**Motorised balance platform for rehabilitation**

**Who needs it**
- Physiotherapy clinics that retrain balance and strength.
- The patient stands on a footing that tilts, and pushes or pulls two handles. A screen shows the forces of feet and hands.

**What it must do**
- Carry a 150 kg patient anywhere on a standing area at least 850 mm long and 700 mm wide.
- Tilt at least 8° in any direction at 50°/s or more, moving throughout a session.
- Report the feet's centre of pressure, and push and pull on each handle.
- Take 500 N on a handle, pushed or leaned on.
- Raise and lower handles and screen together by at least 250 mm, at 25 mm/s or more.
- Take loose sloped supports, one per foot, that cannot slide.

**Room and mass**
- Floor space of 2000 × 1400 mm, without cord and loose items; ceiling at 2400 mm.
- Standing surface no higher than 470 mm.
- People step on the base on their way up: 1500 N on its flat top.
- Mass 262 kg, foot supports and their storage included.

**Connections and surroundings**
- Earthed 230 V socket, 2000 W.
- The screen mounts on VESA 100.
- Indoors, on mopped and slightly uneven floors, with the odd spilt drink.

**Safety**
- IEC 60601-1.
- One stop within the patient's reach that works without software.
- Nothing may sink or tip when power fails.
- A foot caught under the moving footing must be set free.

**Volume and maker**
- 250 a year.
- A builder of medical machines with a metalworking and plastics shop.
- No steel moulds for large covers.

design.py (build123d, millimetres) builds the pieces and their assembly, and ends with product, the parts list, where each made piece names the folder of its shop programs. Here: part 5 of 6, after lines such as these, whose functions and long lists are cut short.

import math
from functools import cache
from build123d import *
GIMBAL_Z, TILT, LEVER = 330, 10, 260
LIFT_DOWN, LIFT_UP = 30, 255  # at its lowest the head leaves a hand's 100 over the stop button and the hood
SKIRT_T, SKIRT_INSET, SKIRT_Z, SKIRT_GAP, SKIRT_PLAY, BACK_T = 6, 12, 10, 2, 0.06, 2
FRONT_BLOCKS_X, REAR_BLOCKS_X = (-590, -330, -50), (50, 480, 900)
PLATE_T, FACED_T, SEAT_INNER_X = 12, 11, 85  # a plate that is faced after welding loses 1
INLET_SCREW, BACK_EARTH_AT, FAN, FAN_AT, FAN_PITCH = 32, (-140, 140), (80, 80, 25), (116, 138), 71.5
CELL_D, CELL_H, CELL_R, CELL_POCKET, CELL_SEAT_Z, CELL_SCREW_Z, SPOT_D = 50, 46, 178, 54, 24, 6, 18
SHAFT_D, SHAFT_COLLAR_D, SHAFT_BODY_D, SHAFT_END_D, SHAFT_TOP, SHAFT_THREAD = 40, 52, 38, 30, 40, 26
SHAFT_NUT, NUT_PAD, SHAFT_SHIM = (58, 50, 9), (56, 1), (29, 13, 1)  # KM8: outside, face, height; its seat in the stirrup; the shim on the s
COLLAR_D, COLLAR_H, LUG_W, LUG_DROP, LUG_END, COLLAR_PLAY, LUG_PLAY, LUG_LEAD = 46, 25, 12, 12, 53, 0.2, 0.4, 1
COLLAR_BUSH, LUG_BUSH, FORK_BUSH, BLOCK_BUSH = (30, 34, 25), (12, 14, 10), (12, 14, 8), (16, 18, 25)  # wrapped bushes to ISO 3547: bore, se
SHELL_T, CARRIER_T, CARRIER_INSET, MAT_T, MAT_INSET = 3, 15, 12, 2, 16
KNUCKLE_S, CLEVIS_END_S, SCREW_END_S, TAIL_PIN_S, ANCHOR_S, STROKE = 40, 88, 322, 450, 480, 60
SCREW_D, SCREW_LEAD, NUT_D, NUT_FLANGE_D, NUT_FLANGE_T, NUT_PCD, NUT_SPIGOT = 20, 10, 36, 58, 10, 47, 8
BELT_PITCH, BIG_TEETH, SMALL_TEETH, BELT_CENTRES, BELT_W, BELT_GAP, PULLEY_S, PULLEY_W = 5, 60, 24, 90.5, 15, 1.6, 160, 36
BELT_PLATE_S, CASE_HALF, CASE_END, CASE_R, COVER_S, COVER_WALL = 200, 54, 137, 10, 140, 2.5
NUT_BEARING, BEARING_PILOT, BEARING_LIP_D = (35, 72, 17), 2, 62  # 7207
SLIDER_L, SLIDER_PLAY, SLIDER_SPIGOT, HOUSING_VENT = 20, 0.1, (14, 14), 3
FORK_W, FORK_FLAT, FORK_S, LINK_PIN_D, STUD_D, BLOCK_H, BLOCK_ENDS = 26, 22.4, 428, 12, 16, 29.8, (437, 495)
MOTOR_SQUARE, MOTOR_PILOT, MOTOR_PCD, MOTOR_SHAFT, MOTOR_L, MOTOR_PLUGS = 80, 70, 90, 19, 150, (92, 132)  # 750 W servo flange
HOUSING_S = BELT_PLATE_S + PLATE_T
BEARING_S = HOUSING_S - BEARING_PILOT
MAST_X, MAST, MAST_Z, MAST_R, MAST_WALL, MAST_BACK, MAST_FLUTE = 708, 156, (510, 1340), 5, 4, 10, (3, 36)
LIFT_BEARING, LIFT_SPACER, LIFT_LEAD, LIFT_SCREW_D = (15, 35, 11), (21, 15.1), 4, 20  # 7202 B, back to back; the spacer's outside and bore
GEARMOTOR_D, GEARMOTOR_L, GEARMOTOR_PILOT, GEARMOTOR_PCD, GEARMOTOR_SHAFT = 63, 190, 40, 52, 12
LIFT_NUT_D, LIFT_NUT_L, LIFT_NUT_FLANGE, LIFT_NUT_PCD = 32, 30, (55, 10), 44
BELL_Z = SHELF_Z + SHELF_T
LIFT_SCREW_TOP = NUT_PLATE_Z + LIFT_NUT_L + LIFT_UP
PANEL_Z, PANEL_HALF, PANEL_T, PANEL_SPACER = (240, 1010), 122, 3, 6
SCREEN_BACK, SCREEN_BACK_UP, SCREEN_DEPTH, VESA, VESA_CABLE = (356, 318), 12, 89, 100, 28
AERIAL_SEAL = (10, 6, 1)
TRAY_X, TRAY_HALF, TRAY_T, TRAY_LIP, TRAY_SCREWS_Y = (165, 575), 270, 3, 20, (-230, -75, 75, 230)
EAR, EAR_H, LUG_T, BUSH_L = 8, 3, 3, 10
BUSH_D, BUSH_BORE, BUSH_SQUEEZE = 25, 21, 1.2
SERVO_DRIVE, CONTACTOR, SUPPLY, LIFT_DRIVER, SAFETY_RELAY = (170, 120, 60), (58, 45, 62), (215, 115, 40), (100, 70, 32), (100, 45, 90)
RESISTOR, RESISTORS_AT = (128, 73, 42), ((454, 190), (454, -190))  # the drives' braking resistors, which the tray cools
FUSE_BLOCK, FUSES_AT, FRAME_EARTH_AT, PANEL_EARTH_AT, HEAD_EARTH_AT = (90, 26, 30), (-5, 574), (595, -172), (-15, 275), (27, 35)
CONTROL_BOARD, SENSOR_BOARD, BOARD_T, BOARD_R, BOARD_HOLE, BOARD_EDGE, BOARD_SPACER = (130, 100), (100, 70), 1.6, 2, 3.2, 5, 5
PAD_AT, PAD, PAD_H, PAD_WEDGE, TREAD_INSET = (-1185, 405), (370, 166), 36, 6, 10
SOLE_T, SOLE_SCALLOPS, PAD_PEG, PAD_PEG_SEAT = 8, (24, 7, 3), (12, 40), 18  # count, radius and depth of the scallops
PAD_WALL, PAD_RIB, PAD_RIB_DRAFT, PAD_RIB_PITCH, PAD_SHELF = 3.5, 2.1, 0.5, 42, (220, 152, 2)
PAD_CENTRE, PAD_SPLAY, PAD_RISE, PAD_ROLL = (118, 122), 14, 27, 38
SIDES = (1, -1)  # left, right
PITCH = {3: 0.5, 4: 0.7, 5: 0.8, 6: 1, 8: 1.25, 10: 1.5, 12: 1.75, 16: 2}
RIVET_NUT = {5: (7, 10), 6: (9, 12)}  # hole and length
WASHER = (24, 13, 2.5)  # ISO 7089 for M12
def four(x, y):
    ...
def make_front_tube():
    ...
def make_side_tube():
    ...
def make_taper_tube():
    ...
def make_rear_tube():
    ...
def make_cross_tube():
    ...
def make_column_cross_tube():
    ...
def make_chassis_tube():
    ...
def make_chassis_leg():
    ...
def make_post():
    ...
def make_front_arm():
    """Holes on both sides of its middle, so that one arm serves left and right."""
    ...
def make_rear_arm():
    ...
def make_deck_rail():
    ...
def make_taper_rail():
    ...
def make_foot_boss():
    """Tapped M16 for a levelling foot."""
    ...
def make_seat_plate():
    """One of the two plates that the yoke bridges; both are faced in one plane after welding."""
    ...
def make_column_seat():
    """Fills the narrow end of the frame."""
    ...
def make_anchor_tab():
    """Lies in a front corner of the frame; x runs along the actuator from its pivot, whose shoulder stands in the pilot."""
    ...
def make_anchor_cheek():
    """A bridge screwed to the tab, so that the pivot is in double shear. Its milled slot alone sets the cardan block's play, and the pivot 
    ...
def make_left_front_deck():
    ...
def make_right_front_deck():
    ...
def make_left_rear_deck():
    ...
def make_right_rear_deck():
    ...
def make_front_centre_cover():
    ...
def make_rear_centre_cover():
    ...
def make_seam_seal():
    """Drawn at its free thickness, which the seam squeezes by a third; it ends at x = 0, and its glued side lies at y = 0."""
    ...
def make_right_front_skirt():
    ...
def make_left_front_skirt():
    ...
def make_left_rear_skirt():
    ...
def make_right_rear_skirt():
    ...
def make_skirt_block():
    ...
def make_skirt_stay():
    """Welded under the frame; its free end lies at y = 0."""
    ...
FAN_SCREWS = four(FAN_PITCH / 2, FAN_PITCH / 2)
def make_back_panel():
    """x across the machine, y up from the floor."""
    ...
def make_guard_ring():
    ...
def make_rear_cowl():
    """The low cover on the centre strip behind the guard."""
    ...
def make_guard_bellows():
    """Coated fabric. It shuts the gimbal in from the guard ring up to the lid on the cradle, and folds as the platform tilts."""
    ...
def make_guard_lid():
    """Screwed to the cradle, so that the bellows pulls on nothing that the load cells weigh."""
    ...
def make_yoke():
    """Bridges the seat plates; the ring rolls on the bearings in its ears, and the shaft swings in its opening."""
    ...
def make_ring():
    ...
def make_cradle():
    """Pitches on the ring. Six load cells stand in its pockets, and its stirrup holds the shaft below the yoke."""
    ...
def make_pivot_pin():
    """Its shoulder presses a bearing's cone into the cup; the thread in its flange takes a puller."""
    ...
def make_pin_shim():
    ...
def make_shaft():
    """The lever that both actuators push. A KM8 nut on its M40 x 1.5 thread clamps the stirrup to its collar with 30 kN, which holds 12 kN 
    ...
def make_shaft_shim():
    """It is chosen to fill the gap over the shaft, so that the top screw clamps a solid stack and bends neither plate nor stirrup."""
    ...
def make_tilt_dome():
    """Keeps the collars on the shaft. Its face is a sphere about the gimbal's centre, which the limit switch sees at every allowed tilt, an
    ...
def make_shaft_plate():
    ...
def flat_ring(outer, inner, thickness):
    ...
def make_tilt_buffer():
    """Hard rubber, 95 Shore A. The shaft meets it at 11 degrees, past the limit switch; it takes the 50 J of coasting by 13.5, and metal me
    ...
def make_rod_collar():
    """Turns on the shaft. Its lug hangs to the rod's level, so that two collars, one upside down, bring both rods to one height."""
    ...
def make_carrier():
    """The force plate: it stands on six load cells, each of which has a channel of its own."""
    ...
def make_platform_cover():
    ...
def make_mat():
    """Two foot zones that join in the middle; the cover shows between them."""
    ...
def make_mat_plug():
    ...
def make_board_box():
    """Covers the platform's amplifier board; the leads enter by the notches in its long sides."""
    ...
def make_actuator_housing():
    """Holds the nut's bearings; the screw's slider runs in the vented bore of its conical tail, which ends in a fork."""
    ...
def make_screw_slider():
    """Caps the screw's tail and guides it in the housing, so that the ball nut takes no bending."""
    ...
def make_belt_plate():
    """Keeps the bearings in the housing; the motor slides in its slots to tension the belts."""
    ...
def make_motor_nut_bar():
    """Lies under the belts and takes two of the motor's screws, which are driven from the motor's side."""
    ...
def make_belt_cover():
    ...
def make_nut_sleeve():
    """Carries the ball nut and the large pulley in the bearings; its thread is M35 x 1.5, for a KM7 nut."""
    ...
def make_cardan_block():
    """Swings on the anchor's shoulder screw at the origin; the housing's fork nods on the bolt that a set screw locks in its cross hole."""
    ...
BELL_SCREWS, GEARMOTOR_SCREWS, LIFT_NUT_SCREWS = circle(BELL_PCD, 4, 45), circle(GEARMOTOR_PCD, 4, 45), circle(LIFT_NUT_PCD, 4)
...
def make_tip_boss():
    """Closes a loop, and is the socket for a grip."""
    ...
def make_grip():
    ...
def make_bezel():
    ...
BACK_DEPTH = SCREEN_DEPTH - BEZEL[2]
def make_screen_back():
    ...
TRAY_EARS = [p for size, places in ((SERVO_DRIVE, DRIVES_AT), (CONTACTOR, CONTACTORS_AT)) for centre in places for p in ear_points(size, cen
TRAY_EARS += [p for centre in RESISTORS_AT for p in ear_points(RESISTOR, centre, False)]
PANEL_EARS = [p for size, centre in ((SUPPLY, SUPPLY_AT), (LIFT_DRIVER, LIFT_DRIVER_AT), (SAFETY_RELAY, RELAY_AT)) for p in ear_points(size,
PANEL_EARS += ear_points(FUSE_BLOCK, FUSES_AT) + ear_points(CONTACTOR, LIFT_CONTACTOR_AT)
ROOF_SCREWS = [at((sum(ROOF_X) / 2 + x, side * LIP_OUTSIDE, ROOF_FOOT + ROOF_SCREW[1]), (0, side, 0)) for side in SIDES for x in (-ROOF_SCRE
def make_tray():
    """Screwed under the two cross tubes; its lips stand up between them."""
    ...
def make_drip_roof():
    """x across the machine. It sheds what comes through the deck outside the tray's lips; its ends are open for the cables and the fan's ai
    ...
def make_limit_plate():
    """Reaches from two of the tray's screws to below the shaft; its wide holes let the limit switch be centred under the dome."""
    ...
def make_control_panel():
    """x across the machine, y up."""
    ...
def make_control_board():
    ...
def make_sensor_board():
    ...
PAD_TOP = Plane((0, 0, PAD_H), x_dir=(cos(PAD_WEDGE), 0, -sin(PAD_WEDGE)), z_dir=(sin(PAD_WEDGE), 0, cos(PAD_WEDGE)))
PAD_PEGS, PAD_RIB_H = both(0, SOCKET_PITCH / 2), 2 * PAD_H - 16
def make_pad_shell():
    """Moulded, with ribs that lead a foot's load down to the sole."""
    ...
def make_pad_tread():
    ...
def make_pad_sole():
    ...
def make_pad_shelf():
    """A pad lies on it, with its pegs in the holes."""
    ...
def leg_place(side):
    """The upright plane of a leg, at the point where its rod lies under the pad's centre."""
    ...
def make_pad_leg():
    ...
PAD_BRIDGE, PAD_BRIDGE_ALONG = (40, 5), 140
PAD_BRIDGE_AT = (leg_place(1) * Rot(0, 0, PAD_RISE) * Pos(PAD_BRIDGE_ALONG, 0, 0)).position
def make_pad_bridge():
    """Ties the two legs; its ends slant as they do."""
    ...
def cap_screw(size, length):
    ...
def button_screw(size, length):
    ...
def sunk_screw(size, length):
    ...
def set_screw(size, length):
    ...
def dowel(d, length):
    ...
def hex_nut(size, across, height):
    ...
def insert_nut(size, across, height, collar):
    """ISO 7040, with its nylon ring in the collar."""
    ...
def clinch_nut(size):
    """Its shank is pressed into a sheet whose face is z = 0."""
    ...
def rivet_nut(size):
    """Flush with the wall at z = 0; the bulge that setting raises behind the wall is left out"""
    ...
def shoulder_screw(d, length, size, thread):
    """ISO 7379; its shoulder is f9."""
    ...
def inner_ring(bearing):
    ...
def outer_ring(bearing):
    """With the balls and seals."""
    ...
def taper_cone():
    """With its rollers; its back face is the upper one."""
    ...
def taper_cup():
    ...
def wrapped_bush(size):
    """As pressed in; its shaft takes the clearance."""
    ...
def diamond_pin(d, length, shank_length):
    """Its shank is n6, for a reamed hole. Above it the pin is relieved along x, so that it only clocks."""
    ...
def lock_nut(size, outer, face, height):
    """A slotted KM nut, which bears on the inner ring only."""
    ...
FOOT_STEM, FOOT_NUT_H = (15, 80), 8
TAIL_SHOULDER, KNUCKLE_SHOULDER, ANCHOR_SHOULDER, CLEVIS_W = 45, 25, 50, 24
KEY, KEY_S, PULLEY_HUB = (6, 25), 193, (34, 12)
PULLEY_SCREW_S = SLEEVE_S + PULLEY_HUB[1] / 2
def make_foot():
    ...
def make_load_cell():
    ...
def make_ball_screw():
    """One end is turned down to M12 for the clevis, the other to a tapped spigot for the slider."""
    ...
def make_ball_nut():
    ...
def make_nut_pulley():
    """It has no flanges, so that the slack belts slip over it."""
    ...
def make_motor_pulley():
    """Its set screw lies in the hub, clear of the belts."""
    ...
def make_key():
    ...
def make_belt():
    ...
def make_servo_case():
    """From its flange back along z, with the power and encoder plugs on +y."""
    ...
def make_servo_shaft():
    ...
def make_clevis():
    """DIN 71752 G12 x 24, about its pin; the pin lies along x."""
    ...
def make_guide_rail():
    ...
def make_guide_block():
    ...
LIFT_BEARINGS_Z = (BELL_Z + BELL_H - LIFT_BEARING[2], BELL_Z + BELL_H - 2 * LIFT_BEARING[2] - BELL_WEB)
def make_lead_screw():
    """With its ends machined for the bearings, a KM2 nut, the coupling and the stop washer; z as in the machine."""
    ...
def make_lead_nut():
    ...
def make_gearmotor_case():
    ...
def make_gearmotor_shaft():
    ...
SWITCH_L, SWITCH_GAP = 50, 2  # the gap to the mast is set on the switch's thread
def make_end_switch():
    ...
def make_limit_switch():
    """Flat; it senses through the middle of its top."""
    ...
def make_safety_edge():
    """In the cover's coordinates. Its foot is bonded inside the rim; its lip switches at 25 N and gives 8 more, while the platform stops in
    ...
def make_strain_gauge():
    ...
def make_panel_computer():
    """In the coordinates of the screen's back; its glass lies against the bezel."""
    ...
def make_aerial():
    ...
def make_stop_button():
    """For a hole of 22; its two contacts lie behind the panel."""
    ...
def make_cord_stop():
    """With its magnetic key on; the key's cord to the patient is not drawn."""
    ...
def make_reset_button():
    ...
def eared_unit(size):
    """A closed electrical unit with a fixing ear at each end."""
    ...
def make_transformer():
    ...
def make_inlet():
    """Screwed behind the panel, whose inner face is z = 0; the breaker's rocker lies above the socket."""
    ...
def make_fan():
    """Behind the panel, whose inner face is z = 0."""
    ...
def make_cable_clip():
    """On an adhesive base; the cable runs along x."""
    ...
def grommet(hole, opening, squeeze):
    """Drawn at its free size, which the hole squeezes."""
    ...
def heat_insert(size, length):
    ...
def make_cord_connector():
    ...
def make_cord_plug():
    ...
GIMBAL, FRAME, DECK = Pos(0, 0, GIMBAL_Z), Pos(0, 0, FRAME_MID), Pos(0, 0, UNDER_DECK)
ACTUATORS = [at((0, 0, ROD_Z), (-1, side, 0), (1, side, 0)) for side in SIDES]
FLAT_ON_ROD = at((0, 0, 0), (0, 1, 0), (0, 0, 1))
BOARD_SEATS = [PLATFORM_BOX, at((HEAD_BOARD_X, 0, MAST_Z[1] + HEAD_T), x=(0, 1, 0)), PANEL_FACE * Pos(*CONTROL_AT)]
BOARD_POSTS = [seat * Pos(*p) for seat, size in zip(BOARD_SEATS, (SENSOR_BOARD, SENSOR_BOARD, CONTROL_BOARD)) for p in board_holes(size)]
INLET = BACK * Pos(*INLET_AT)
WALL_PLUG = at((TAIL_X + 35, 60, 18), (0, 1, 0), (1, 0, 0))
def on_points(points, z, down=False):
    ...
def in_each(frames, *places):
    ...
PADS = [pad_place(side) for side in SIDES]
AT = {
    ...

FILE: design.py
    "Control board": in_each(BOARD_SEATS[2:], Pos(0, 0, BOARD_SPACER)),
    "Board spacer": BOARD_POSTS,
    "Board screw": in_each(BOARD_POSTS, Pos(0, 0, BOARD_SPACER + BOARD_T)),
    "Mains inlet": [INLET],
    "Inlet screw": [INLET * Pos(side * INLET_SCREW, 0, BACK_T) for side in SIDES],
    "Cord connector": [INLET * Pos(0, -10, BACK_T + 1)],
    "Cord plug": [WALL_PLUG],
    # foot pads
    "Pad shell": PADS,
    "Pad tread": in_each(PADS, PAD_TOP.location),
    "Pad sole": in_each(PADS, Pos(0, 0, -SOLE_T)),
    "Pad peg": in_each(PADS, *on_points(PAD_PEGS, PAD_PEG_SEAT - PAD_PEG[1])),
    "Pad shelf": in_each(PADS, Pos(0, 0, -SOLE_T - PAD_SHELF[2])),
    "Pad leg": [leg_place(side) for side in SIDES],
    "Pad bridge": [Pos(PAD_AT[0], PAD_BRIDGE_AT.Y, PAD_BRIDGE_AT.Z) * Rot(PAD_RISE, 0, 0) * Pos(0, 0, -PAD_BRIDGE[1] / 2)],
}


def placed(name, piece):
    return [place * piece for place in AT[name]]


# standard, thread and length of every plain screw
SCREWS = {
    "Deck screw": ("ISO10642", 6, 30), "Centre cover screw": ("ISO10642", 6, 30), "Back panel screw": ("ISO7380", 5, 12), "Guard screw": ("ISO10642", 5, 35),
    "Guard lid screw": ("ISO7380", 4, 10), "Skirt screw": ("ISO10642", 4, 12), "Arm lid screw": ("ISO10642", 4, 10),
    "Yoke screw": ("ISO4762", 10, 35), "Pin screw, thread lock": ("ISO10642", 6, 16), "Shaft plate screw": ("ISO10642", 8, 25),
    "Shaft screw, thread lock": ("ISO4762", 12, 35), "Cheek screw, thread lock": ("ISO4762", 10, 60),
    "Shaft foot screw, thread lock": ("ISO10642", 12, 30), "Cell screw": ("ISO4762", 10, 35), "Carrier screw": ("ISO10642", 10, 30), "Box screw": ("ISO4762", 4, 8),
    "Nut screw, thread lock": ("ISO4762", 6, 55), "Housing screw, thread lock": ("ISO10642", 5, 25), "Belt cover screw": ("ISO4762", 4, 20),
    "Motor screw, thread lock": ("ISO4762", 6, 25), "Slider screw, thread lock": ("ISO10642", 6, 16),
    "Column bolt": ("ISO4762", 12, 25), "Rail screw": ("ISO4762", 5, 16), "Block screw": ("ISO4762", 5, 16), "Lift motor screw": ("ISO4762", 5, 20),
    "Lift housing screw": ("ISO4762", 6, 16), "Lead nut screw": ("ISO4762", 5, 20), "Lift stop screw, thread lock": ("ISO4762", 10, 20),
    "Mast foot screw": ("ISO4762", 8, 25),
    "Shroud screw": ("ISO4762", 5, 25), "Head screw": ("ISO4762", 8, 25), "Head cover screw": ("ISO7380", 4, 8),
    "Sensor screw, thread lock": ("ISO10642", 10, 30), "Arm screw, thread lock": ("ISO4762", 12, 25), "Hub screw, thread lock": ("ISO4762", 12, 65),
    "Saddle screw, thread lock": ("ISO7380", 8, 25), "Knob screw, thread lock": ("ISO4762", 6, 30), "Horn screw": ("ISO7380", 6, 10),
    "Grip screw, thread lock": ("ISO10642", 8, 25), "Screen screw": ("ISO4762", 4, 20), "Tray screw": ("ISO7380", 5, 12), "Transformer screw": ("ISO7380", 5, 8),
    "Strip screw": ("ISO10642", 3, 12), "Roof screw": ("ISO7380", 4, 8), "Limit plate screw, thread lock": ("ISO7380", 5, 16),
    "Limit switch screw, thread lock": ("ISO10642", 3, 16),
    "Earth screw": ("ISO7380", 5, 12), "Fan screw": ("ISO7380", 4, 10),
    "Panel screw": ("ISO4762", 5, 16), "Unit screw, thread lock": ("ISO7380", 4, 8), "Board screw": ("ISO4762", 3, 12), "Inlet screw": ("ISO7380", 4, 8),
}


def screw(name):
    standard, size, length = SCREWS[name]
    return {"ISO4762": cap_screw, "ISO7380": button_screw, "ISO10642": sunk_screw}[standard](size, length)


# ======================================================================== material and finish of the made pieces
SILVER, WHITE, BLACK, FRAME_PAINT = "#a4a8a8 paint", "#ece9e2 paint", "#17181a paint", "#55585c paint"
STEEL, STRONG_STEEL, ALUMINIUM, SHEET = "mild steel S235", "structural steel S355", "aluminium 6061-T6", "steel DC01"
FRAME_PIECES = ("Front tube", "Side tube", "Taper tube", "Rear tube", "Cross tube", "Column cross tube", "Foot boss", "Anchor tab", "Column seat",
                "Chassis leg", "Chassis tube", "Seat plate", "Post", "Front arm", "Rear arm", "Deck rail", "Taper rail", "Skirt stay")
MADE = [
    (FRAME_PIECES + ("Column foot", "Upright", "Rail pad", "Plain pad", "Gusset", "Shelf"), STEEL, FRAME_PAINT),
    (("Left front deck", "Right front deck", "Left rear deck", "Right rear deck", "Left band", "Right band"), "ABS V0", SILVER),
    (("Front centre cover", "Rear centre cover", "Side panel", "Head panel", "Front strip", "Hood", "Back strip", "Shroud block", "Strip rib", "Platform cover",
      "Rear cowl", "Bezel"), "ABS V0", "#ece9e2 plastic"),
    (("Guard ring",), "ABS V0", "#cfd0cc plastic"),
    (("Guard lid", "Screen back"), "ABS V0", "#17181a plastic"),
    (("Guard bellows",), "fabric", "#17181a rubber"),
    (("Left front skirt", "Right front skirt", "Left rear skirt", "Right rear skirt", "Skirt block"), "ABS V0", "#1d2022 plastic"),
    (("Back panel",), SHEET, "#1d2022 paint"),
    (("Yoke", "Cradle", "Carrier"), "aluminium A356", "aluminium"),
    (("Ring", "Motor nut bar", "Anchor cheek", "Tilt dome"), STEEL, "zinc steel"),
    (("Pin shim", "Shaft shim"), "stainless steel 304", "stainless steel"),
    (("Screw slider",), "acetal (POM)", "#e8e6df plastic"),
    (("Pivot pin", "Shaft", "Nut sleeve"), "alloy steel 42CrMo4", "blackened steel"),
    (("Lift spacer",), "alloy steel 42CrMo4", "steel"),
    (("Shaft plate", "Actuator housing", "Belt plate", "Lift housing", "Nut plate"), ALUMINIUM, "aluminium"),
    (("Mast",), "aluminium 6063-T6", "aluminium"),
    (("Rod collar", "Cardan block"), "phosphor bronze", "bronze"),
    (("Tilt buffer", "Lift buffer"), "rubber NBR", "black rubber"),
    (("Mat", "Mat plug"), "rubber EPDM", "#74727e rubber"),
    (("Pad tread", "Pad sole"), "rubber EPDM", "#3a3a3c rubber"),
    (("Board box", "Belt cover"), "PA12", "#2a2a2c plastic"),
    (("Head plate", "Head cheek", "Screen plate", "Pad leg", "Pad bridge", "Pad shelf"), STEEL, WHITE),
    (("Crossbar", "Bar end"), STRONG_STEEL, WHITE),
    (("Handle sensor",), "aluminium 7075-T6", "aluminium"),
    (("Head cover", "Head chin"), SHEET, WHITE),
    (("Side arm", "Arm lid", "End cap"), ALUMINIUM, WHITE),
    (("Hub", "Hub knob", "Grip"), ALUMINIUM, BLACK),
    (("Saddle",), STRONG_STEEL, BLACK),
    (("Handle loop A", "Handle loop B", "Rung", "Tip boss"), STEEL, BLACK),
    (("Tray", "Drip roof", "Limit plate", "Control panel"), "aluminium 5052-H32", "aluminium"),
    (("Sensor board", "Control board"), "FR4", "green"),
    (("Pad shell",), "ABS", "#ece9e2 plastic"),
]


if __name__ == "__main__":
    assembly = Compound(children=[
        *placed("Front tube", make_front_tube()),  # Front tube
        *placed("Side tube", make_side_tube()),  # Side tube
        *placed("Taper tube", make_taper_tube()),  # Taper tube
        *placed("Rear tube", make_rear_tube()),  # Rear tube
        *placed("Cross tube", make_cross_tube()),  # Cross tube
        *placed("Column cross tube", make_column_cross_tube()),  # Column cross tube
        *placed("Foot boss", make_foot_boss()),  # Foot boss
        *placed("Anchor tab", make_anchor_tab()),  # Anchor tab
        *placed("Column seat", make_column_seat()),  # Column seat
        *placed("Chassis leg", make_chassis_leg()),  # Chassis leg
        *placed("Chassis tube", make_chassis_tube()),  # Chassis tube
        *placed("Seat plate", make_seat_plate()),  # Seat plate
        *placed("Post", make_post()),  # Post
        *placed("Front arm", make_front_arm()),  # Front arm
        *placed("Rear arm", make_rear_arm()),  # Rear arm
        *placed("Deck rail", make_deck_rail()),  # Deck rail
        *placed("Taper rail", make_taper_rail()),  # Taper rail
        *placed("Skirt stay", make_skirt_stay()),  # Skirt stay
        *placed("Deck rivet nut", rivet_nut(6)),  # Deck rivet nut
        *placed("Frame rivet nut", rivet_nut(5)),  # Frame rivet nut
        *placed("Foot", make_foot()),  # Foot
        *placed("Foot nut", hex_nut(16, 24, FOOT_NUT_H)),  # Foot nut
        *placed("Left front deck", make_left_front_deck()),  # Left front deck
        *placed("Right front deck", make_right_front_deck()),  # Right front deck
        *placed("Left rear deck", make_left_rear_deck()),  # Left rear deck
        *placed("Right rear deck", make_right_rear_deck()),  # Right rear deck
        *placed("Front centre cover", make_front_centre_cover()),  # Front centre cover
        *placed("Rear centre cover", make_rear_centre_cover()),  # Rear centre cover
        *placed("Seam seal", make_seam_seal()),  # Seam seal
        *placed("Deck screw", screw("Deck screw")),  # Deck screw
        *placed("Centre cover screw", screw("Centre cover screw")),  # Centre cover screw
        *placed("Left front skirt", make_left_front_skirt()),  # Left front skirt
        *placed("Right front skirt", make_right_front_skirt()),  # Right front skirt
        *placed("Left rear skirt", make_left_rear_skirt()),  # Left rear skirt
        *placed("Right rear skirt", make_right_rear_skirt()),  # Right rear skirt
        *placed("Skirt block", make_skirt_block()),  # Skirt block
        *placed("Skirt insert", heat_insert(4, 8)),  # Skirt insert
        *placed("Skirt screw", screw("Skirt screw")),  # Skirt screw
        *placed("Back panel", make_back_panel()),  # Back panel
        *placed("Back panel screw", screw("Back panel screw")),  # Back panel screw
        *placed("Guard ring", make_guard_ring()),  # Guard ring
        *placed("Guard screw", screw("Guard screw")),  # Guard screw
        *placed("Guard bellows", make_guard_bellows()),  # Guard bellows
        *placed("Guard lid", make_guard_lid()),  # Guard lid
        *placed("Guard lid screw", screw("Guard lid screw")),  # Guard lid screw
        *placed("Guard lid bush", grommet(BUSH_D, BUSH_BORE, BUSH_SQUEEZE)),  # Guard lid bush
        *placed("Rear cowl", make_rear_cowl()),  # Rear cowl
        *placed("Yoke", make_yoke()),  # Yoke
        *placed("Ring", make_ring()),  # Ring
        *placed("Cradle", make_cradle()),  # Cradle
        *placed("Shaft", make_shaft()),  # Shaft
        *placed("Shaft nut", lock_nut(SHAFT_D, *SHAFT_NUT)),  # Shaft nut
        *placed("Shaft shim", make_shaft_shim()),  # Shaft shim
        *placed("Shaft plate", make_shaft_plate()),  # Shaft plate
        *placed("Yoke screw", screw("Yoke screw")),  # Yoke screw
        *placed("Yoke dowel", dowel(8, 24)),  # Yoke dowel
        *placed("Yoke diamond pin", diamond_pin(8, 24, FACED_T)),  # Yoke diamond pin
        *placed("Tilt buffer", make_tilt_buffer()),  # Tilt buffer
        *placed("Pivot bearing inner", taper_cone()),  # Pivot bearing inner
        *placed("Pivot bearing outer", taper_cup()),  # Pivot bearing outer
        *placed("Pivot pin", make_pivot_pin()),  # Pivot pin
        *placed("Pin shim", make_pin_shim()),  # Pin shim
        *placed("Pin screw, thread lock", screw("Pin screw, thread lock")),  # Pin screw, thread lock
        *placed("Shaft plate screw", screw("Shaft plate screw")),  # Shaft plate screw
        *placed("Shaft top washer", flat_ring(*WASHER)),  # Shaft top washer
        *placed("Tilt dome", make_tilt_dome()),  # Tilt dome
        *placed("Shaft screw, thread lock", screw("Shaft screw, thread lock")),  # Shaft screw, thread lock
        *placed("Shaft foot screw, thread lock", screw("Shaft foot screw, thread lock")),  # Shaft foot screw, thread lock
        *placed("Rod collar", make_rod_collar()),  # Rod collar
        *placed("Collar bush", wrapped_bush(COLLAR_BUSH)),  # Collar bush
        *placed("Lug bush", wrapped_bush(LUG_BUSH)),  # Lug bush
        *placed("Load cell", make_load_cell()),  # Load cell
        *placed("Cell screw", screw("Cell screw")),  # Cell screw
        *placed("Carrier", make_carrier()),  # Carrier
        *placed("Carrier screw", screw("Carrier screw")),  # Carrier screw
        *placed("Platform cover", make_platform_cover()),  # Platform cover
        *placed("Safety edge", make_safety_edge()),  # Safety edge
        *placed("Mat", make_mat()),  # Mat
        *placed("Mat plug", make_mat_plug()),  # Mat plug
        *placed("Board box", make_board_box()),  # Board box
        *placed("Box screw", screw("Box screw")),  # Box screw
        *placed("Actuator housing", make_actuator_housing()),  # Actuator housing
        *placed("Nut sleeve", make_nut_sleeve()),  # Nut sleeve
        *placed("Ball screw", make_ball_screw()),  # Ball screw
        *placed("Screw slider", make_screw_slider()),  # Screw slider
        *placed("Slider screw, thread lock", screw("Slider screw, thread lock")),  # Slider screw, thread lock
        *placed("Ball nut", make_ball_nut()),  # Ball nut
        *placed("Nut pulley", make_nut_pulley()),  # Nut pulley
        *placed("Belt plate", make_belt_plate()),  # Belt plate
        *placed("Belt cover", make_belt_cover()),  # Belt cover
        *placed("Belt", make_belt()),  # Belt
        *placed("Nut bearing inner", inner_ring(NUT_BEARING)),  # Nut bearing inner
        *placed("Nut bearing outer", outer_ring(NUT_BEARING)),  # Nut bearing outer
        *placed("Sleeve nut", lock_nut(NUT_BEARING[0], 52, 44, 8)),  # Sleeve nut
        *placed("Nut screw, thread lock", screw("Nut screw, thread lock")),  # Nut screw, thread lock
        *placed("Housing screw, thread lock", screw("Housing screw, thread lock")),  # Housing screw, thread lock
        *placed("Belt cover screw", screw("Belt cover screw")),  # Belt cover screw
        *placed("Servo motor case", make_servo_case()),  # Servo motor case
        *placed("Servo motor shaft", make_servo_shaft()),  # Servo motor shaft
        *placed("Motor pulley", make_motor_pulley()),  # Motor pulley
        *placed("Motor key", make_key()),  # Motor key
        *placed("Pulley set screw, thread lock", set_screw(5, 5)),  # Pulley set screw, thread lock
        *placed("Motor nut bar", make_motor_nut_bar()),  # Motor nut bar
        *placed("Motor screw, thread lock", screw("Motor screw, thread lock")),  # Motor screw, thread lock
        *placed("Clevis", make_clevis()),  # Clevis
        *placed("Knuckle bolt", shoulder_screw(LINK_PIN_D, KNUCKLE_SHOULDER, 10, 16)),  # Knuckle bolt
        *placed("Tail bolt", shoulder_screw(LINK_PIN_D, TAIL_SHOULDER, 10, 16)),  # Tail bolt
        *placed("Link nut", insert_nut(10, 16, 8.4, 3)),  # Link nut
        *placed("Cardan block", make_cardan_block()),  # Cardan block
        *placed("Fork bush", wrapped_bush(FORK_BUSH)),  # Fork bush
        *placed("Block bush", wrapped_bush(BLOCK_BUSH)),  # Block bush
        *placed("Tail set screw, thread lock", set_screw(6, 8)),  # Tail set screw, thread lock
        *placed("Anchor cheek", make_anchor_cheek()),  # Anchor cheek
        *placed("Cheek screw, thread lock", screw("Cheek screw, thread lock")),  # Cheek screw, thread lock
        *placed("Anchor bolt", shoulder_screw(STUD_D, ANCHOR_SHOULDER, 12, 18)),  # Anchor bolt
        *placed("Column foot", make_column_foot()),  # Column foot
        *placed("Column bolt", screw("Column bolt")),  # Column bolt
        *placed("Upright", make_upright()),  # Upright
        *placed("Rail pad", make_rail_pad()),  # Rail pad
        *placed("Plain pad", make_plain_pad()),  # Plain pad
        *placed("Gusset", make_gusset()),  # Gusset
        *placed("Shelf", make_shelf()),  # Shelf
        *placed("Guide rail", make_guide_rail()),  # Guide rail
        *placed("Rail screw", screw("Rail screw")),  # Rail screw
        *placed("Guide block", make_guide_block()),  # Guide block
        *placed("Block screw", screw("Block screw")),  # Block screw
        *placed("End switch", make_end_switch()),  # End switch
        *placed("End switch nut", hex_nut(12, 17, 4)),  # End switch nut
        *placed("Lift motor case", make_gearmotor_case()),  # Lift motor case
        *placed("Lift motor shaft", make_gearmotor_shaft()),  # Lift motor shaft
        *placed("Lift motor screw", screw("Lift motor screw")),  # Lift motor screw
        *placed("Lift housing", make_lift_housing()),  # Lift housing
        *placed("Lift housing screw", screw("Lift housing screw")),  # Lift housing screw
        *placed("Lift bearing inner", inner_ring(LIFT_BEARING)),  # Lift bearing inner
        *placed("Lift bearing outer", outer_ring(LIFT_BEARING)),  # Lift bearing outer
        *placed("Lift spacer", make_lift_spacer()),  # Lift spacer
        *placed("Lift lock nut", lock_nut(LIFT_BEARING[0], 25, 21, 5)),  # Lift lock nut
        *placed("Coupling", flat_ring(30, GEARMOTOR_SHAFT, COUPLING_Z[1] - COUPLING_Z[0])),  # Coupling
        *placed("Lift buffer", make_lift_buffer()),  # Lift buffer
        *placed("Lead screw", make_lead_screw()),  # Lead screw
        *placed("Lead nut", make_lead_nut()),  # Lead nut
        *placed("Nut plate", make_nut_plate()),  # Nut plate
        *placed("Lead nut screw", screw("Lead nut screw")),  # Lead nut screw
        *placed("Lift stop washer", flat_ring(30, 10.5, 2.5)),  # Lift stop washer
        *placed("Lift stop screw, thread lock", screw("Lift stop screw, thread lock")),  # Lift stop screw, thread lock
        *placed("Mast", make_mast()),  # Mast
        *placed("Mast foot screw", screw("Mast foot screw")),  # Mast foot screw
        *placed("Left band", make_left_band()),  # Left band
        *placed("Right band", make_right_band()),  # Right band
        *placed("Side panel", make_side_panel()),  # Side panel
        *placed("Head panel", make_head_panel()),  # Head panel
        *placed("Front strip", make_front_strip()),  # Front strip
        *placed("Hood", make_hood()),  # Hood
        *placed("Head cover", make_head_cover()),  # Head cover
        *placed("Shroud block", make_shroud_block()),  # Shroud block
        *placed("Shroud screw", screw("Shroud screw")),  # Shroud screw
        *placed("Strip rib", make_strip_rib()),  # Strip rib
        *placed("Strip insert", heat_insert(3, 6)),  # Strip insert
        *placed("Strip screw", screw("Strip screw")),  # Strip screw
        *placed("Back strip", make_back_strip()),  # Back strip
        *placed("Stop button", make_stop_button()),  # Stop button
        *placed("Cord stop", make_cord_stop()),  # Cord stop
        *placed("Reset button", make_reset_button()),  # Reset button
        *placed("Button nut", flat_ring(30, 22, 6)),  # Button nut
        *placed("Head plate", make_head_plate()),  # Head plate
        *placed("Head screw", screw("Head screw")),  # Head screw
        *placed("Head cheek", make_head_cheek()),  # Head cheek
        *placed("Head chin", make_head_chin()),  # Head chin
        *placed("Screen plate", make_screen_plate()),  # Screen plate
        *placed("Head cover screw", screw("Head cover screw")),  # Head cover screw
        *placed("Crossbar", make_crossbar()),  # Crossbar
        *placed("Bar end", make_bar_end()),  # Bar end
        *placed("Side arm", make_side_arm()),  # Side arm
        *placed("Arm screw, thread lock", screw("Arm screw, thread lock")),  # Arm screw, thread lock
        *placed("Handle sensor", make_handle_sensor()),  # Handle sensor
        *placed("Strain gauge", make_strain_gauge()),  # Strain gauge
        *placed("Sensor screw, thread lock", screw("Sensor screw, thread lock")),  # Sensor screw, thread lock
        *placed("Arm lid", make_arm_lid()),  # Arm lid
        *placed("Arm lid screw", screw("Arm lid screw")),  # Arm lid screw
        *placed("End cap", make_end_cap()),  # End cap
        *placed("Hub", make_hub()),  # Hub
        *placed("Hub washer", flat_ring(*WASHER)),  # Hub washer
        *placed("Hub screw, thread lock", screw("Hub screw, thread lock")),  # Hub screw, thread lock
        *placed("Horn screw", screw("Horn screw")),  # Horn screw
        *placed("Hub knob", make_hub_knob()),  # Hub knob
        *placed("Knob screw, thread lock", screw("Knob screw, thread lock")),  # Knob screw, thread lock
        *placed("Saddle", make_saddle()),  # Saddle
        *placed("Saddle screw, thread lock", screw("Saddle screw, thread lock")),  # Saddle screw, thread lock
        *placed("Handle loop A", make_loop_a()),  # Handle loop A
        *placed("Handle loop B", make_loop_b()),  # Handle loop B
        *placed("Rung", make_rung()),  # Rung
        *placed("Tip boss", make_tip_boss()),  # Tip boss
        *placed("Grip", make_grip()),  # Grip
        *placed("Grip screw, thread lock", screw("Grip screw, thread lock")),  # Grip screw, thread lock
        *placed("Bezel", make_bezel()),  # Bezel
        *placed("Screen back", make_screen_back()),  # Screen back
        *placed("Panel computer", make_panel_computer()),  # Panel computer
        *placed("Screen screw", screw("Screen screw")),  # Screen screw
        *placed("Aerial seal", flat_ring(*AERIAL_SEAL)),  # Aerial seal
        *placed("Aerial", make_aerial()),  # Aerial
        *placed("Aerial nut", hex_nut(6, 10, 3.2)),  # Aerial nut
        *placed("Tray", make_tray()),  # Tray
        *placed("Tray screw", screw("Tray screw")),  # Tray screw
        *placed("Drip roof", make_drip_roof()),  # Drip roof
        *placed("Roof screw", screw("Roof screw")),  # Roof screw
        *placed("Limit plate", make_limit_plate()),  # Limit plate
        *placed("Limit plate screw, thread lock", screw("Limit plate screw, thread lock")),  # Limit plate screw, thread lock
        *placed("Limit switch", make_limit_switch()),  # Limit switch
        *placed("Limit switch screw, thread lock", screw("Limit switch screw, thread lock")),  # Limit switch screw, thread lock
        *placed("Transformer", make_transformer()),  # Transformer
        *placed("Transformer screw", screw("Transformer screw")),  # Transformer screw
        *placed("Servo drive", eared_unit(SERVO_DRIVE)),  # Servo drive
        *placed("Braking resistor", eared_unit(RESISTOR)),  # Braking resistor
        *placed("Contactor", eared_unit(CONTACTOR)),  # Contactor
        *placed("Clinch nut M4", clinch_nut(4)),  # Clinch nut M4
        *placed("Clinch nut M5", clinch_nut(5)),  # Clinch nut M5
        *placed("Earth lug", flat_ring(14, 5.3, LUG_T)),  # Earth lug
        *placed("Earth screw", screw("Earth screw")),  # Earth screw
        *placed("Earth nut", hex_nut(5, 8, 4.7)),  # Earth nut
        *placed("Fan", make_fan()),  # Fan
        *placed("Fan screw", screw("Fan screw")),  # Fan screw
        *placed("Cable clip", make_cable_clip()),  # Cable clip
        *placed("Cable bush", grommet(BUSH_D, BUSH_BORE, BUSH_SQUEEZE)),  # Cable bush
        *placed("Control panel", make_control_panel()),  # Control panel
        *placed("Panel spacer", flat_ring(10, 5.3, PANEL_SPACER)),  # Panel spacer
        *placed("Panel screw", screw("Panel screw")),  # Panel screw
        *placed("Power supply", eared_unit(SUPPLY)),  # Power supply
        *placed("Lift driver", eared_unit(LIFT_DRIVER)),  # Lift driver
        *placed("Safety relay", eared_unit(SAFETY_RELAY)),  # Safety relay
        *placed("Fuse block", eared_unit(FUSE_BLOCK)),  # Fuse block
        *placed("Lift contactor", eared_unit(CONTACTOR)),  # Lift contactor
        *placed("Unit screw, thread lock", screw("Unit screw, thread lock")),  # Unit screw, thread lock
        *placed("Sensor board", make_sensor_board()),  # Sensor board
        *placed("Control board", make_control_board()),  # Control board
        *placed("Board spacer", flat_ring(6, 3.2, BOARD_SPACER)),  # Board spacer
        *placed("Board screw", screw("Board screw")),  # Board screw
        *placed("Mains inlet", make_inlet()),  # Mains inlet
        *placed("Inlet screw", screw("Inlet screw")),  # Inlet screw
        *placed("Cord connector", make_cord_connector()),  # Cord connector
        *placed("Cord plug", make_cord_plug()),  # Cord plug
        *placed("Pad shell", make_pad_shell()),  # Pad shell
        *placed("Pad tread", make_pad_tread()),  # Pad tread
        *placed("Pad sole", make_pad_sole()),  # Pad sole
        *placed("Pad peg", dowel(*PAD_PEG)),  # Pad peg
        *placed("Pad shelf", make_pad_shelf()),  # Pad shelf
        *placed("Pad leg", make_pad_leg()),  # Pad leg
        *placed("Pad bridge", make_pad_bridge()),  # Pad bridge
    ])

    # ==================================================================== pieces
    pieces = {name: {"folder": name.lower().replace(" ", "_"), "material": material, "finish": finish} for names, material, finish in MADE for name in names}
    pieces.update({name: {"bought": f"{standard} M{size}x{length}"} for name, (standard, size, length) in SCREWS.items()})

    def thread(male, d, start, end, pitch=None):
        return {"male": male, "d": d, "pitch": pitch or PITCH[d], "from": list(start), "to": list(end)}

    def taps(d, points, start, end):
        return [thread(False, d, (*p, start), (*p, end)) for p in points]

    def axial(male, d, start, end, pitch=None):
        return thread(male, d, (0, 0, start), (0, 0, end), pitch)

    def bought(name, material, finish, grams=None, *threads):
        return {"bought": name, "material": material, "finish": finish, **({"grams": grams} if grams else {}), **({"threads": list(threads)} if threads else {})}

    SERVO = "brushless servo motor 230 V 750 W, 2.4 N m, 7.2 N m peak, 3000 rpm rated, 5000 at most, with absolute encoder and brake 3.2 N m"
    BALL_SCREW, LEAD_SCREW = "ball screw 20x10 with flanged nut and wipers", "lead screw Tr20x4 with bronze flange nut"
    GEARMOTOR = "geared DC motor 24 V 220 W, 4 N m at 450 rpm, with encoder and suppressor"
    ANGULAR, TAPER_ROLLER = "angular contact ball bearing 7207 2RS, 35x72x17", "tapered roller bearing 32005 X, 25x47x15, greased"
    LIFT_ANGULAR = "angular contact ball bearing 7202 B 2RS, 15x35x11"
    pieces.update({
        "Pulley set screw, thread lock": {"bought": "ISO4026 M5x5"}, "Tail set screw, thread lock": {"bought": "ISO4026 M6x8"},
        "Yoke dowel": {"bought": "ISO2338 8x24"}, "Yoke diamond pin": bought("diamond dowel pin 8x24, hardened and ground, shank n6", "steel", "steel"),
        "Pad peg": {"bought": "ISO2338 12x40"},
        **{name: bought("wrapped plain bush ISO 3547 {}x{}x{}, PTFE lined".format(*size), "steel", "tin")
           for name, size in (("Collar bush", COLLAR_BUSH), ("Lug bush", LUG_BUSH), ("Fork bush", FORK_BUSH), ("Block bush", BLOCK_BUSH))},
        "Shaft top washer": {"bought": "ISO7089 M12"}, "Hub washer": {"bought": "ISO7089 M12"}, "Link nut": {"bought": "ISO7040 M10"}, "Aerial nut": {"bought": "ISO4035 M6"},
        "Foot nut": {"bought": "ISO4035 M16"}, "Earth nut": {"bought": "ISO4032 M5"}, "Clinch nut M4": {"bought": "CLINCH M4"},
        "Clinch nut M5": {"bought": "CLINCH M5"},
        "Strip insert": {"bought": "INSERT M3x6"}, "Skirt insert": {"bought": "INSERT M4x8"},
        **{name: {**pieces[name], "finish": finish} for name, finish in (("Strip screw", WHITE), ("Sensor screw, thread lock", WHITE), ("Skirt screw", BLACK),
                                                                        ("Horn screw", "zinc steel"))},
        **{name: bought(f"flush blind rivet nut M{size}", "steel", "zinc steel", None, axial(False, size, size + 1 - RIVET_NUT[size][1], -RIVET_NUT[size][1]))
           for name, size in (("Deck rivet nut", 6), ("Frame rivet nut", 5))},
        **{name: bought("push-in rubber grommet for a hole of 25, bore 21", "rubber", "black rubber") for name in ("Cable bush", "Guard lid bush")},
        "Fuse block": bought("four-way blade fuse block 32 V with cover and fuses of 20 A, 5 A, 2 A and 1 A", "plastic", "black plastic", 90),
        "Fan": bought("fan 24 V 3 W, 80 x 80 x 25", "plastic", "black plastic", 85, *taps(4, FAN_SCREWS, 0, -FAN[2])),
        "Cable clip": bought("self-adhesive cable clip with tie, for cables to 8", "plastic", "#d8d6cc plastic"),
        "End switch nut": bought("sensor nut M12x1", "brass", "nickel", None, axial(False, 12, 0, 4, 1)),
        "Pivot bearing inner": bought(TAPER_ROLLER, "steel", "steel", 75), "Pivot bearing outer": bought(TAPER_ROLLER, "steel", "steel", 40),
        "Lift bearing inner": bought(LIFT_ANGULAR, "steel", "steel", 15), "Lift bearing outer": bought(LIFT_ANGULAR, "steel", "steel", 30),
        "Nut bearing inner": bought(ANGULAR, "steel", "steel", 100), "Nut bearing outer": bought(ANGULAR, "steel", "steel", 190),
        "Foot": bought("levelling foot M16 with a rubber-faced pad of 80", "steel", "zinc steel", 330, axial(True, 16, *FOOT_STEM)),
        "Lift stop washer": bought("large washer ISO 7093 for M10", "steel", "zinc steel"),
        "Load cell": bought("tension and compression load cell 10 kN, 350 ohm", "stainless steel", "stainless steel", 450, axial(False, 10, 0, 20),
                            axial(False, 10, CELL_H, CELL_H - 20)),
        "Ball screw": bought(BALL_SCREW, "steel", "steel", 570, axial(True, 12, CLEVIS_END_S - 20, CLEVIS_END_S),
                             axial(False, 6, SCREW_END_S + SLIDER_SPIGOT[1] - 0.2, SCREW_END_S - 0.2)),
        "Ball nut": bought(BALL_SCREW, "steel", "steel", 380),
        # Both pulleys are ordered with their bores, holes and keyway cut.
        "Nut pulley": bought("timing pulley HTD 5M, 60 teeth, no flanges, 36 wide", "aluminium", "aluminium"),
        "Motor pulley": bought("timing pulley HTD 5M, 24 teeth, with hub, 36 wide", "steel", "blackened steel", None,
                               thread(False, 5, (MOTOR_SHAFT / 2 + 2.8, 0, PULLEY_SCREW_S), (PULLEY_HUB[0] / 2, 0, PULLEY_SCREW_S))),
        "Belt": bought("toothed belt HTD 400-5M-15, 5 mm pitch", "rubber", "black rubber"),
        "Motor key": bought("parallel key DIN 6885 6x6x25", "steel", "steel"),
        "Sleeve nut": bought("lock nut KM7, self-locking", "steel", "steel", None, axial(False, NUT_BEARING[0], 0, 8, 1.5)),
        "Shaft nut": bought("lock nut KM8, self-locking", "steel", "steel", None, axial(False, SHAFT_D, 0, SHAFT_NUT[2], 1.5)),
        "Lift lock nut": bought("lock nut KM2, self-locking", "steel", "steel", None, axial(False, LIFT_BEARING[0], 0, 5, 1)),
        "Servo motor case": bought(SERVO, "aluminium", "#202225 paint", 2900), "Servo motor shaft": bought(SERVO, "steel", "steel", 310),
        "Clevis": bought("clevis DIN 71752 G12x24, thread lock", "steel", "zinc steel", None, axial(False, 12, CLEVIS_W, CLEVIS_END_S - KNUCKLE_S)),
        "Knuckle bolt": bought("shoulder screw ISO 7379 12x25 M10", "steel", "blackened steel", None, axial(True, 10, -KNUCKLE_SHOULDER, -KNUCKLE_SHOULDER - 16)),
        "Tail bolt": bought("shoulder screw ISO 7379 12x45 M10", "steel", "blackened steel", None, axial(True, 10, -TAIL_SHOULDER, -TAIL_SHOULDER - 16)),
        "Anchor bolt": bought("shoulder screw ISO 7379 16x50 M12, thread lock", "steel", "blackened steel", None,
                              axial(True, 12, -ANCHOR_SHOULDER, -ANCHOR_SHOULDER - 18)),
        "Guide rail": bought("profile rail size 20 (HGR20), 700 long", "steel", "steel", 1550),
        "Guide block": bought("flanged carriage block size 20 (HGW20)", "steel", "steel", 400),
        "End switch": bought("inductive proximity switch M12, 24 V, range 4 on all metals", "brass", "nickel", 25, axial(True, 12, 0, SWITCH_L - 6, 1)),
        "Limit switch": bought("flat inductive safety switch 50 x 25 x 10, 24 V, range 8, on while it sees steel", "plastic", "#e0b81a plastic", 40),
        "Safety edge": bought("safety edge 24 V with 8k2 end resistor, hollow EPDM profile 11 x 10, 2950 long", "rubber", "#ece9e2 rubber", 330),
        "Seam seal": bought("self-adhesive closed-cell EPDM foam tape 3 x 12, 440 long", "foam", "#55585c rubber"),
        "Lift motor case": bought(GEARMOTOR, "steel", "#202225 paint", 2600, *taps(5, GEARMOTOR_SCREWS, 0, -12)),
        "Lift motor shaft": bought(GEARMOTOR, "steel", "steel", 80),
        "Coupling": bought("clamp jaw coupling 30 x 32, bores 12, 12 N m", "aluminium", "aluminium"),
        "Lead screw": bought(LEAD_SCREW, "steel", "steel", 800, axial(True, LIFT_BEARING[0], LIFT_BEARINGS_Z[1] - 8, LIFT_BEARINGS_Z[1] + 2, 1),
                             axial(False, 10, LIFT_SCREW_TOP, LIFT_SCREW_TOP - 22)),
        "Lead nut": bought(LEAD_SCREW, "bronze", "bronze", 290, *taps(5, LIFT_NUT_SCREWS, 0, -LIFT_NUT_FLANGE[1])),
        "Stop button": bought("emergency stop button 22 mm, two opening contacts, 24 V 3 A", "plastic", "#c0281e plastic", 45, axial(True, 22, 0, -14, 1.5)),
        "Cord stop": bought("pull-off stop 22 mm, two contacts that open when its magnetic key comes off, 24 V 3 A, with cord of 1.5 m and clip", "plastic",
                            "#c0281e plastic", 60, axial(True, 22, 0, -14, 1.5)),
        "Reset button": bought("push button 22 mm, one closing contact, 24 V 3 A", "plastic", "#2a5caa plastic", 25, axial(True, 22, 0, -14, 1.5)),
        "Button nut": bought("panel nut M22x1.5", "plastic", "black plastic", None, axial(False, 22, 0, 6, 1.5)),
        "Strain gauge": bought("full-bridge strain gauge 350 ohm for a double-bending beam, with its lead", "plastic", "#b5772a plastic"),
        "Panel computer": bought("panel computer with 15 inch touch screen, 24 V 40 W, VESA 100", "glass", "#8796a0 plastic", 3600,
                                 *taps(4, four(VESA / 2, VESA / 2), BACK_DEPTH - SHELL_T, BACK_DEPTH - SHELL_T - 12)),
        "Aerial seal": bought("EPDM sealing washer 6 x 10 x 1", "rubber EPDM", "black rubber"),
        "Aerial": bought("stub antenna 2.4 GHz", "plastic", "#55585c plastic", None, axial(True, 6, 0, -9)),
        "Transformer": bought("toroidal isolating transformer 230 V 2 kVA with inrush limiter and thermal cut-out", "steel", "#202225 plastic", 14000),
        "Servo drive": bought("servo drive 230 V 750 W, 15 A peak, with braking chopper, brake output, safe torque off and CAN", "aluminium", "#3b4046 paint", 1300),
        "Braking resistor": bought("aluminium-housed braking resistor 47 ohm 300 W with thermal switch and silicone lead", "aluminium", "aluminium", 700),
        "Contactor": bought("contactor 230 V 16 A with mirror contact, coil 24 V with suppressor", "plastic", "#8a8d90 plastic", 230),
        "Lift contactor": bought("DC contactor 24 V 32 A with mirror contact, coil 24 V with suppressor", "plastic", "#8a8d90 plastic", 230),
        "Power supply": bought("medical power supply 230 V to 24 V 500 W with fuse", "aluminium", "aluminium", 1100),
        "Lift driver": bought("DC motor driver 24 V 15 A, 30 A peak, with CAN", "aluminium", "#202225 paint", 220),
        "Safety relay": bought("configurable two-channel safety relay 24 V with monitored reset, safety edge input and delayed outputs", "plastic", "#e0b81a plastic", 260),
        "Mains inlet": bought("inlet IEC 60320 C20 230 V with medical filter, switch and 10 A circuit breaker as fuse", "plastic", "black plastic", 220,
                              *taps(4, [(side * INLET_SCREW, 0) for side in SIDES], 0, -6)),
        "Cord connector": bought("cord connector IEC 60320 C19, 230 V 16 A", "plastic", "black plastic"),
        "Cord plug": bought("earthed mains plug 230 V 16 A", "plastic", "black plastic"),
        "Earth lug": bought("earth ring terminals for M5, with a toothed washer", "copper", "tin"),
        "Panel spacer": bought("spacer 10 x 5.3 x 6", "steel", "zinc steel"),
        "Board spacer": bought("spacer 6 x 3.2 x 5", "brass", "nickel"),
    })


    # ==================================================================== bodies and joints
    def copies(*names):
        return [f"{name}-{k}" for name in names for k in range(1, len(AT[name]) + 1)]

    def some(name, *numbers):
        return [f"{name}-{k}" for k in numbers]

    def share(index, parts, *names):
        """Those copies that belong to one of so many like groups."""
        return [c for name in names for count in [len(AT[name]) // parts] for c in copies(name)[index * count:(index + 1) * count]]

    def point(place, *local):
        return list((place * Pos(*local)).position)

    def way(place, *local):
        return list(Vector(*point(place, *local)) - place.position)

    ABOVE, BELOW, FRONT, REAR, LEFT, RIGHT = [0, 0, 1], [0, 0, -1], [-1, 0, 0], [1, 0, 0], [0, 1, 0], [0, -1, 0]
    SIDE_NAMES = ("left", "right")
    PAD_PIECES = ("Pad leg", "Pad bridge", "Pad shelf", "Pad shell", "Pad tread", "Pad sole", "Pad peg")
    bodies = {
        "frame": copies(*FRAME_PIECES),
        "ring": copies("Ring") + share(0, 2, "Pivot pin", "Pin shim", "Pin screw, thread lock", "Pivot bearing inner") + share(1, 2, "Pivot bearing outer")
        + ["Cable clip-11"],
        "platform": copies("Cradle", "Shaft", "Shaft nut", "Shaft shim", "Shaft plate", "Shaft plate screw", "Shaft top washer", "Shaft screw, thread lock", "Tilt dome",
                           "Shaft foot screw, thread lock", "Load cell", "Cell screw", "Carrier", "Carrier screw", "Platform cover", "Safety edge", "Mat", "Mat plug",
                           "Board box", "Box screw", "Guard lid", "Guard lid screw", "Guard lid bush") + ["Cable clip-6"]
        + share(1, 2, "Pivot pin", "Pin shim", "Pin screw, thread lock", "Pivot bearing inner") + some("Sensor board", 1) + share(0, 3, "Board spacer", "Board screw"),
        "lift screw": copies("Lead screw", "Lift motor shaft", "Coupling", "Lift bearing inner", "Lift spacer", "Lift lock nut", "Lift stop washer",
                             "Lift stop screw, thread lock"),
        "carriage": copies("Mast", "Guide block", "Block screw", "Nut plate", "Lead nut", "Lead nut screw", "Mast foot screw", "Head plate", "Head screw",
                           "Head cheek", "Head chin", "Screen plate", "Head cover", "Head cover screw", "Crossbar", "Bar end", "Side arm", "Arm screw, thread lock",
                           "Handle sensor", "Strain gauge", "Sensor screw, thread lock", "Arm lid", "Arm lid screw", "End cap", "Hub", "Hub washer",
                           "Hub screw, thread lock", "Horn screw", "Hub knob", "Knob screw, thread lock", "Saddle", "Saddle screw, thread lock", "Handle loop A",
                           "Handle loop B", "Rung", "Tip boss", "Grip", "Grip screw, thread lock", "Bezel", "Screen back", "Panel computer", "Screen screw", "Aerial",
                           "Aerial seal", "Aerial nut", "Cable bush")
        + ["Cable clip-8", "Sensor board-2", "Earth lug-5", "Earth screw-5"] + share(1, 3, "Board spacer", "Board screw"),
    }

    def joint(name, kind, on, moves, place, axis, *limits):
        return {"name": name, "type": kind, "on": on, "moves": moves, "at": list(place), "axis": list(axis), **({"range": list(limits)} if limits else {})}

    # The platform tilts 10 degrees in any direction: the controller keeps roll and pitch together inside that cone; limit switch and buffer lie just outside it
    joints = [
        joint("roll", "hinge", "frame", "ring", GIMBAL.position, REAR, -TILT, TILT),
        joint("pitch", "hinge", "ring", "platform", GIMBAL.position, LEFT, -TILT, TILT),
        joint("lift", "slide", "frame", "carriage", (MAST_X, 0, MAST_Z[0]), ABOVE, -LIFT_DOWN, LIFT_UP),
        joint("lift screw", "hinge", "frame", "lift screw", (MAST_X, 0, BELL_Z), ABOVE),
    ]
    loops, couples = [], [{"follows": "lift screw", "drive": "lift", "ratio": -360 / LIFT_LEAD, "between": ["Lead screw-1", "Lead nut-1"], "unit": True}]
    for k, (side, rod) in enumerate(zip(SIDE_NAMES, ACTUATORS)):
        n, along, across = k + 1, way(rod, 0, 0, 1), way(rod, 1, 0, 0)
        bodies.update({
            f"{side} block": share(k, 2, "Cardan block", "Block bush", "Tail bolt", "Tail set screw, thread lock") + some("Link nut", 2 * n),
            f"{side} actuator": share(k, 2, "Actuator housing", "Fork bush", "Belt plate", "Belt cover", "Belt", "Nut bearing outer", "Housing screw, thread lock",
                                      "Belt cover screw", "Servo motor case", "Motor nut bar", "Motor screw, thread lock"),
            f"{side} rotor": share(k, 2, "Servo motor shaft", "Motor pulley", "Motor key", "Pulley set screw, thread lock"),
            f"{side} nut": share(k, 2, "Nut sleeve", "Ball nut", "Nut pulley", "Nut screw, thread lock", "Nut bearing inner", "Sleeve nut"),
            f"{side} rod": share(k, 2, "Ball screw", "Screw slider", "Slider screw, thread lock", "Clevis", "Knuckle bolt") + some("Link nut", 2 * n - 1),
            f"{side} collar": share(k, 2, "Rod collar", "Collar bush", "Lug bush"),
        })
        joints += [
            joint(f"{side} swing", "hinge", "frame", f"{side} block", point(rod, 0, 0, ANCHOR_S), ABOVE),
            joint(f"{side} nod", "hinge", f"{side} block", f"{side} actuator", point(rod, 0, 0, TAIL_PIN_S), across),
            joint(f"{side} stroke", "turn-slide", f"{side} actuator", f"{side} rod", point(rod, 0, 0, BELT_PLATE_S), along, -STROKE, STROKE),
            joint(f"{side} nut", "hinge", f"{side} actuator", f"{side} nut", point(rod, 0, 0, BEARING_S), along),
            joint(f"{side} rotor", "hinge", f"{side} actuator", f"{side} rotor", point(rod, BELT_CENTRES, 0, HOUSING_S), along),
            joint(f"{side} knuckle", "hinge", f"{side} rod", f"{side} collar", point(rod, 0, 0, KNUCKLE_S), across),
        ]
        loops += [{"between": [f"{side} collar", "platform"], "at": point(rod * FLAT_ON_ROD, 0, 0, z), "axis": ABOVE} for z in (3, COLLAR_H - 3)]
        # Either belt holds the patient alone if the other breaks.
        # The rod's twist of 10 degrees adds 0.3 to its stroke, which the controller allows for; belts and pulleys are toothed, though drawn smooth
        couples += [
            {"follows": f"{side} nut", "drive": f"{side} stroke.slide", "ratio": -360 / SCREW_LEAD, "between": [f"Ball nut-{n}", f"Ball screw-{n}"], "unit": True},
            *[{"follows": f"{side} rotor", "drive": f"{side} nut", "between": [f"Motor pulley-{n}", f"Nut pulley-{n}"], "belt": belt} for belt in share(k, 2, "Belt")],
        ]

    # A servo's 2.4 N m through the 2.5 : 1 belts and the 10 mm lead, less 15% of losses, pushes 3.2 kN, or 830 N m at the lever; its brake holds 1300 N m.
    # Full speed takes 4300 rpm at mid stroke and 3000 rms. The drives limit the current to twice the rated one.
    # The actuators lie diagonally, so both motors drive each axis, with 1.41 x 830 N m, which roll and pitch share; each is listed with one motor
    # The gearmotor's 4 N m lifts 2 kN through the self-locking screw.
    drives = [{"joint": name, "with": other, "by": [f"Servo motor case-{n}", f"Servo motor shaft-{n}"], "rated": 1170, "peak": 2340, "speed": 63, "brake": True}
              for n, name, other in ((1, "roll", "pitch"), (2, "pitch", "roll"))]
    drives.append({"joint": "lift", "by": ["Lift motor case-1", "Lift motor shaft-1"], "rated": 2000, "peak": 4000, "speed": 30})

    # ==================================================================== joins
    def join(how, firsts, seconds):
        """Each of the first copies to each of the second."""
        return [[a, b, how] for a in firsts for b in seconds]

    def pairs(how, firsts, seconds):
        return [[a, b, how] for a, b in zip(firsts, seconds)]

    LOOP_COPIES, SKIRT_COPIES = copies("Handle loop A", "Handle loop B"), copies("Left front skirt", "Right front skirt", "Left rear skirt", "Right rear skirt")
    DECK_COPIES = copies("Left front deck", "Right front deck", "Left rear deck", "Right rear deck")
    # The frames are MAG welded, the handles and the pads' rack TIG welded. ABS is solvent bonded.
    # Mats, and plastics on metal or glass, take an elastic glue, whose thickness is not drawn
    joins = [
        *join("weld", copies("Side tube"), copies("Front tube", "Cross tube")),
        *pairs("weld", copies("Side tube"), copies("Taper tube")),
        *join("weld", copies("Taper tube"), copies("Rear tube", "Column cross tube", "Column seat")),
        *join("weld", copies("Column seat"), copies("Rear tube", "Column cross tube")),
        *pairs("weld", copies("Foot boss"), [f"{tube} tube-{n}" for n in (1, 2) for tube in ("Side", "Side", "Taper")]),
        *pairs("weld", copies("Anchor tab"), copies("Side tube")),
        *join("weld", copies("Anchor tab"), copies("Front tube")),
        *join("weld", copies("Chassis leg"), ["Cross tube-1", "Chassis tube-2"]),
        *pairs("weld", copies("Chassis tube"), some("Chassis tube", 2, 3, 4, 1)),
        *pairs("weld", copies("Seat plate"), some("Chassis tube", 2, 4)),
        *join("weld", copies("Seat plate"), some("Chassis tube", 1, 3)),
        *join("weld", copies("Front arm"), ["Chassis tube-4"]),
        *join("weld", copies("Rear arm"), ["Chassis tube-2"]),
        *pairs("weld", copies("Post"), [c for n in (1, 2) for c in 3 * [f"Side tube-{n}"] + 2 * [f"Taper tube-{n}"] + ["Front tube-1", "Column cross tube-1"]]),
        *pairs("weld", copies("Post"), [c for n in (1, 2) for c in 3 * [f"Deck rail-{n}"] + 2 * [f"Taper rail-{n}"] + [f"Front arm-{n}", f"Rear arm-{n}"]]),
        *pairs("weld", copies("Skirt stay"), [c for n in (1, 2) for c in 2 * [f"Side tube-{n}"] + 3 * [f"Taper tube-{n}"]]),
        *join("weld", copies("Upright", "Gusset"), copies("Column foot")),
        *join("weld", copies("Gusset"), copies("Upright", "Shelf")),
        *join("weld", copies("Shelf", "Rail pad", "Plain pad"), copies("Upright")),
        *join("weld", copies("Head cheek"), copies("Head plate", "Head chin", "Screen plate", "Crossbar")),
        ["Head chin-1", "Head plate-1", "weld"],
        *join("weld", copies("Bar end"), copies("Crossbar")),
        *[j for other in ("Saddle", "Rung", "Tip boss") for j in pairs("weld", LOOP_COPIES, copies(other))],
        *pairs("weld", copies("Pad leg"), copies("Pad shelf")),
        *join("weld", copies("Pad leg"), copies("Pad bridge")),
        *pairs("press", copies("Pivot bearing inner"), copies("Pivot pin")),
        *pairs("press", copies("Pivot bearing outer"), ["Yoke-1", "Yoke-1", "Ring-1", "Ring-1"]),
        # The dowels (m6 in H7), the wrapped bushes and the lead screw's journal (k5) are drawn at their nominal sizes
        *pairs("press", copies("Yoke dowel", "Yoke diamond pin"), copies("Seat plate")),
        *pairs("press", copies("Collar bush", "Lug bush", "Block bush"), copies("Rod collar", "Rod collar", "Cardan block")),
        *pairs("press", copies("Fork bush"), some("Actuator housing", 1, 1, 2, 2)),
        *join("press", copies("Lift bearing outer"), copies("Lift housing")),
        *join("press", copies("Lift bearing inner"), copies("Lead screw")),
        *pairs("press", copies("Cable bush"), copies("Nut plate", "Head plate", "Screen plate", "Crossbar")),
        *pairs("press", copies("Clinch nut M4"), len(TRAY_EARS + ROOF_SCREWS) * ["Tray-1"] + len(PANEL_EARS) * ["Control panel-1"]),
        *pairs("press", copies("Clinch nut M5"), 4 * ["Tray-1"] + 4 * ["Control panel-1"]),
        *join("press", copies("Mat plug"), copies("Platform cover")),
        *pairs("press", copies("Strip insert", "Skirt insert"), copies("Strip rib", "Skirt block")),  # they are pressed in hot
        ["Cord connector-1", "Mains inlet-1", "press"],  # it is plugged in, and its contacts hold it
        # The rivet nuts are set with a pulling tool
        *pairs("crimp", copies("Deck rivet nut"), [f"{tube}-{n}" for n in (1, 2)
                                                   for tube in ("Deck rail", "Deck rail", "Front arm", "Deck rail", "Taper rail", "Rear arm")]
               + [f"{tube}-{n}" for n in (1, 2) for tube in ("Front arm", "Rear arm")]),
        *pairs("crimp", copies("Frame rivet nut"), [c for c in copies("Cross tube", "Column cross tube") for _ in TRAY_SCREWS_Y] + 2 * ["Rear tube-1"]),
        *join("clamp", copies("Coupling"), copies("Lead screw", "Lift motor shaft")),
        *pairs("glue", copies("Skirt block"), [c for c in DECK_COPIES for _ in FRONT_BLOCKS_X] + DECK_COPIES[:2]),
        *join("glue", copies("Guard bellows"), copies("Guard ring", "Guard lid")),
        ["Guard lid bush-1", "Guard lid-1", "press"], ["Rear cowl-1", "Rear centre cover-1", "glue"],
        ["Tilt buffer-1", "Yoke-1", "glue"], ["Lift buffer-1", "Lift housing-1", "glue"],
        *join("glue", copies("Platform cover"), copies("Carrier", "Mat", "Safety edge")),
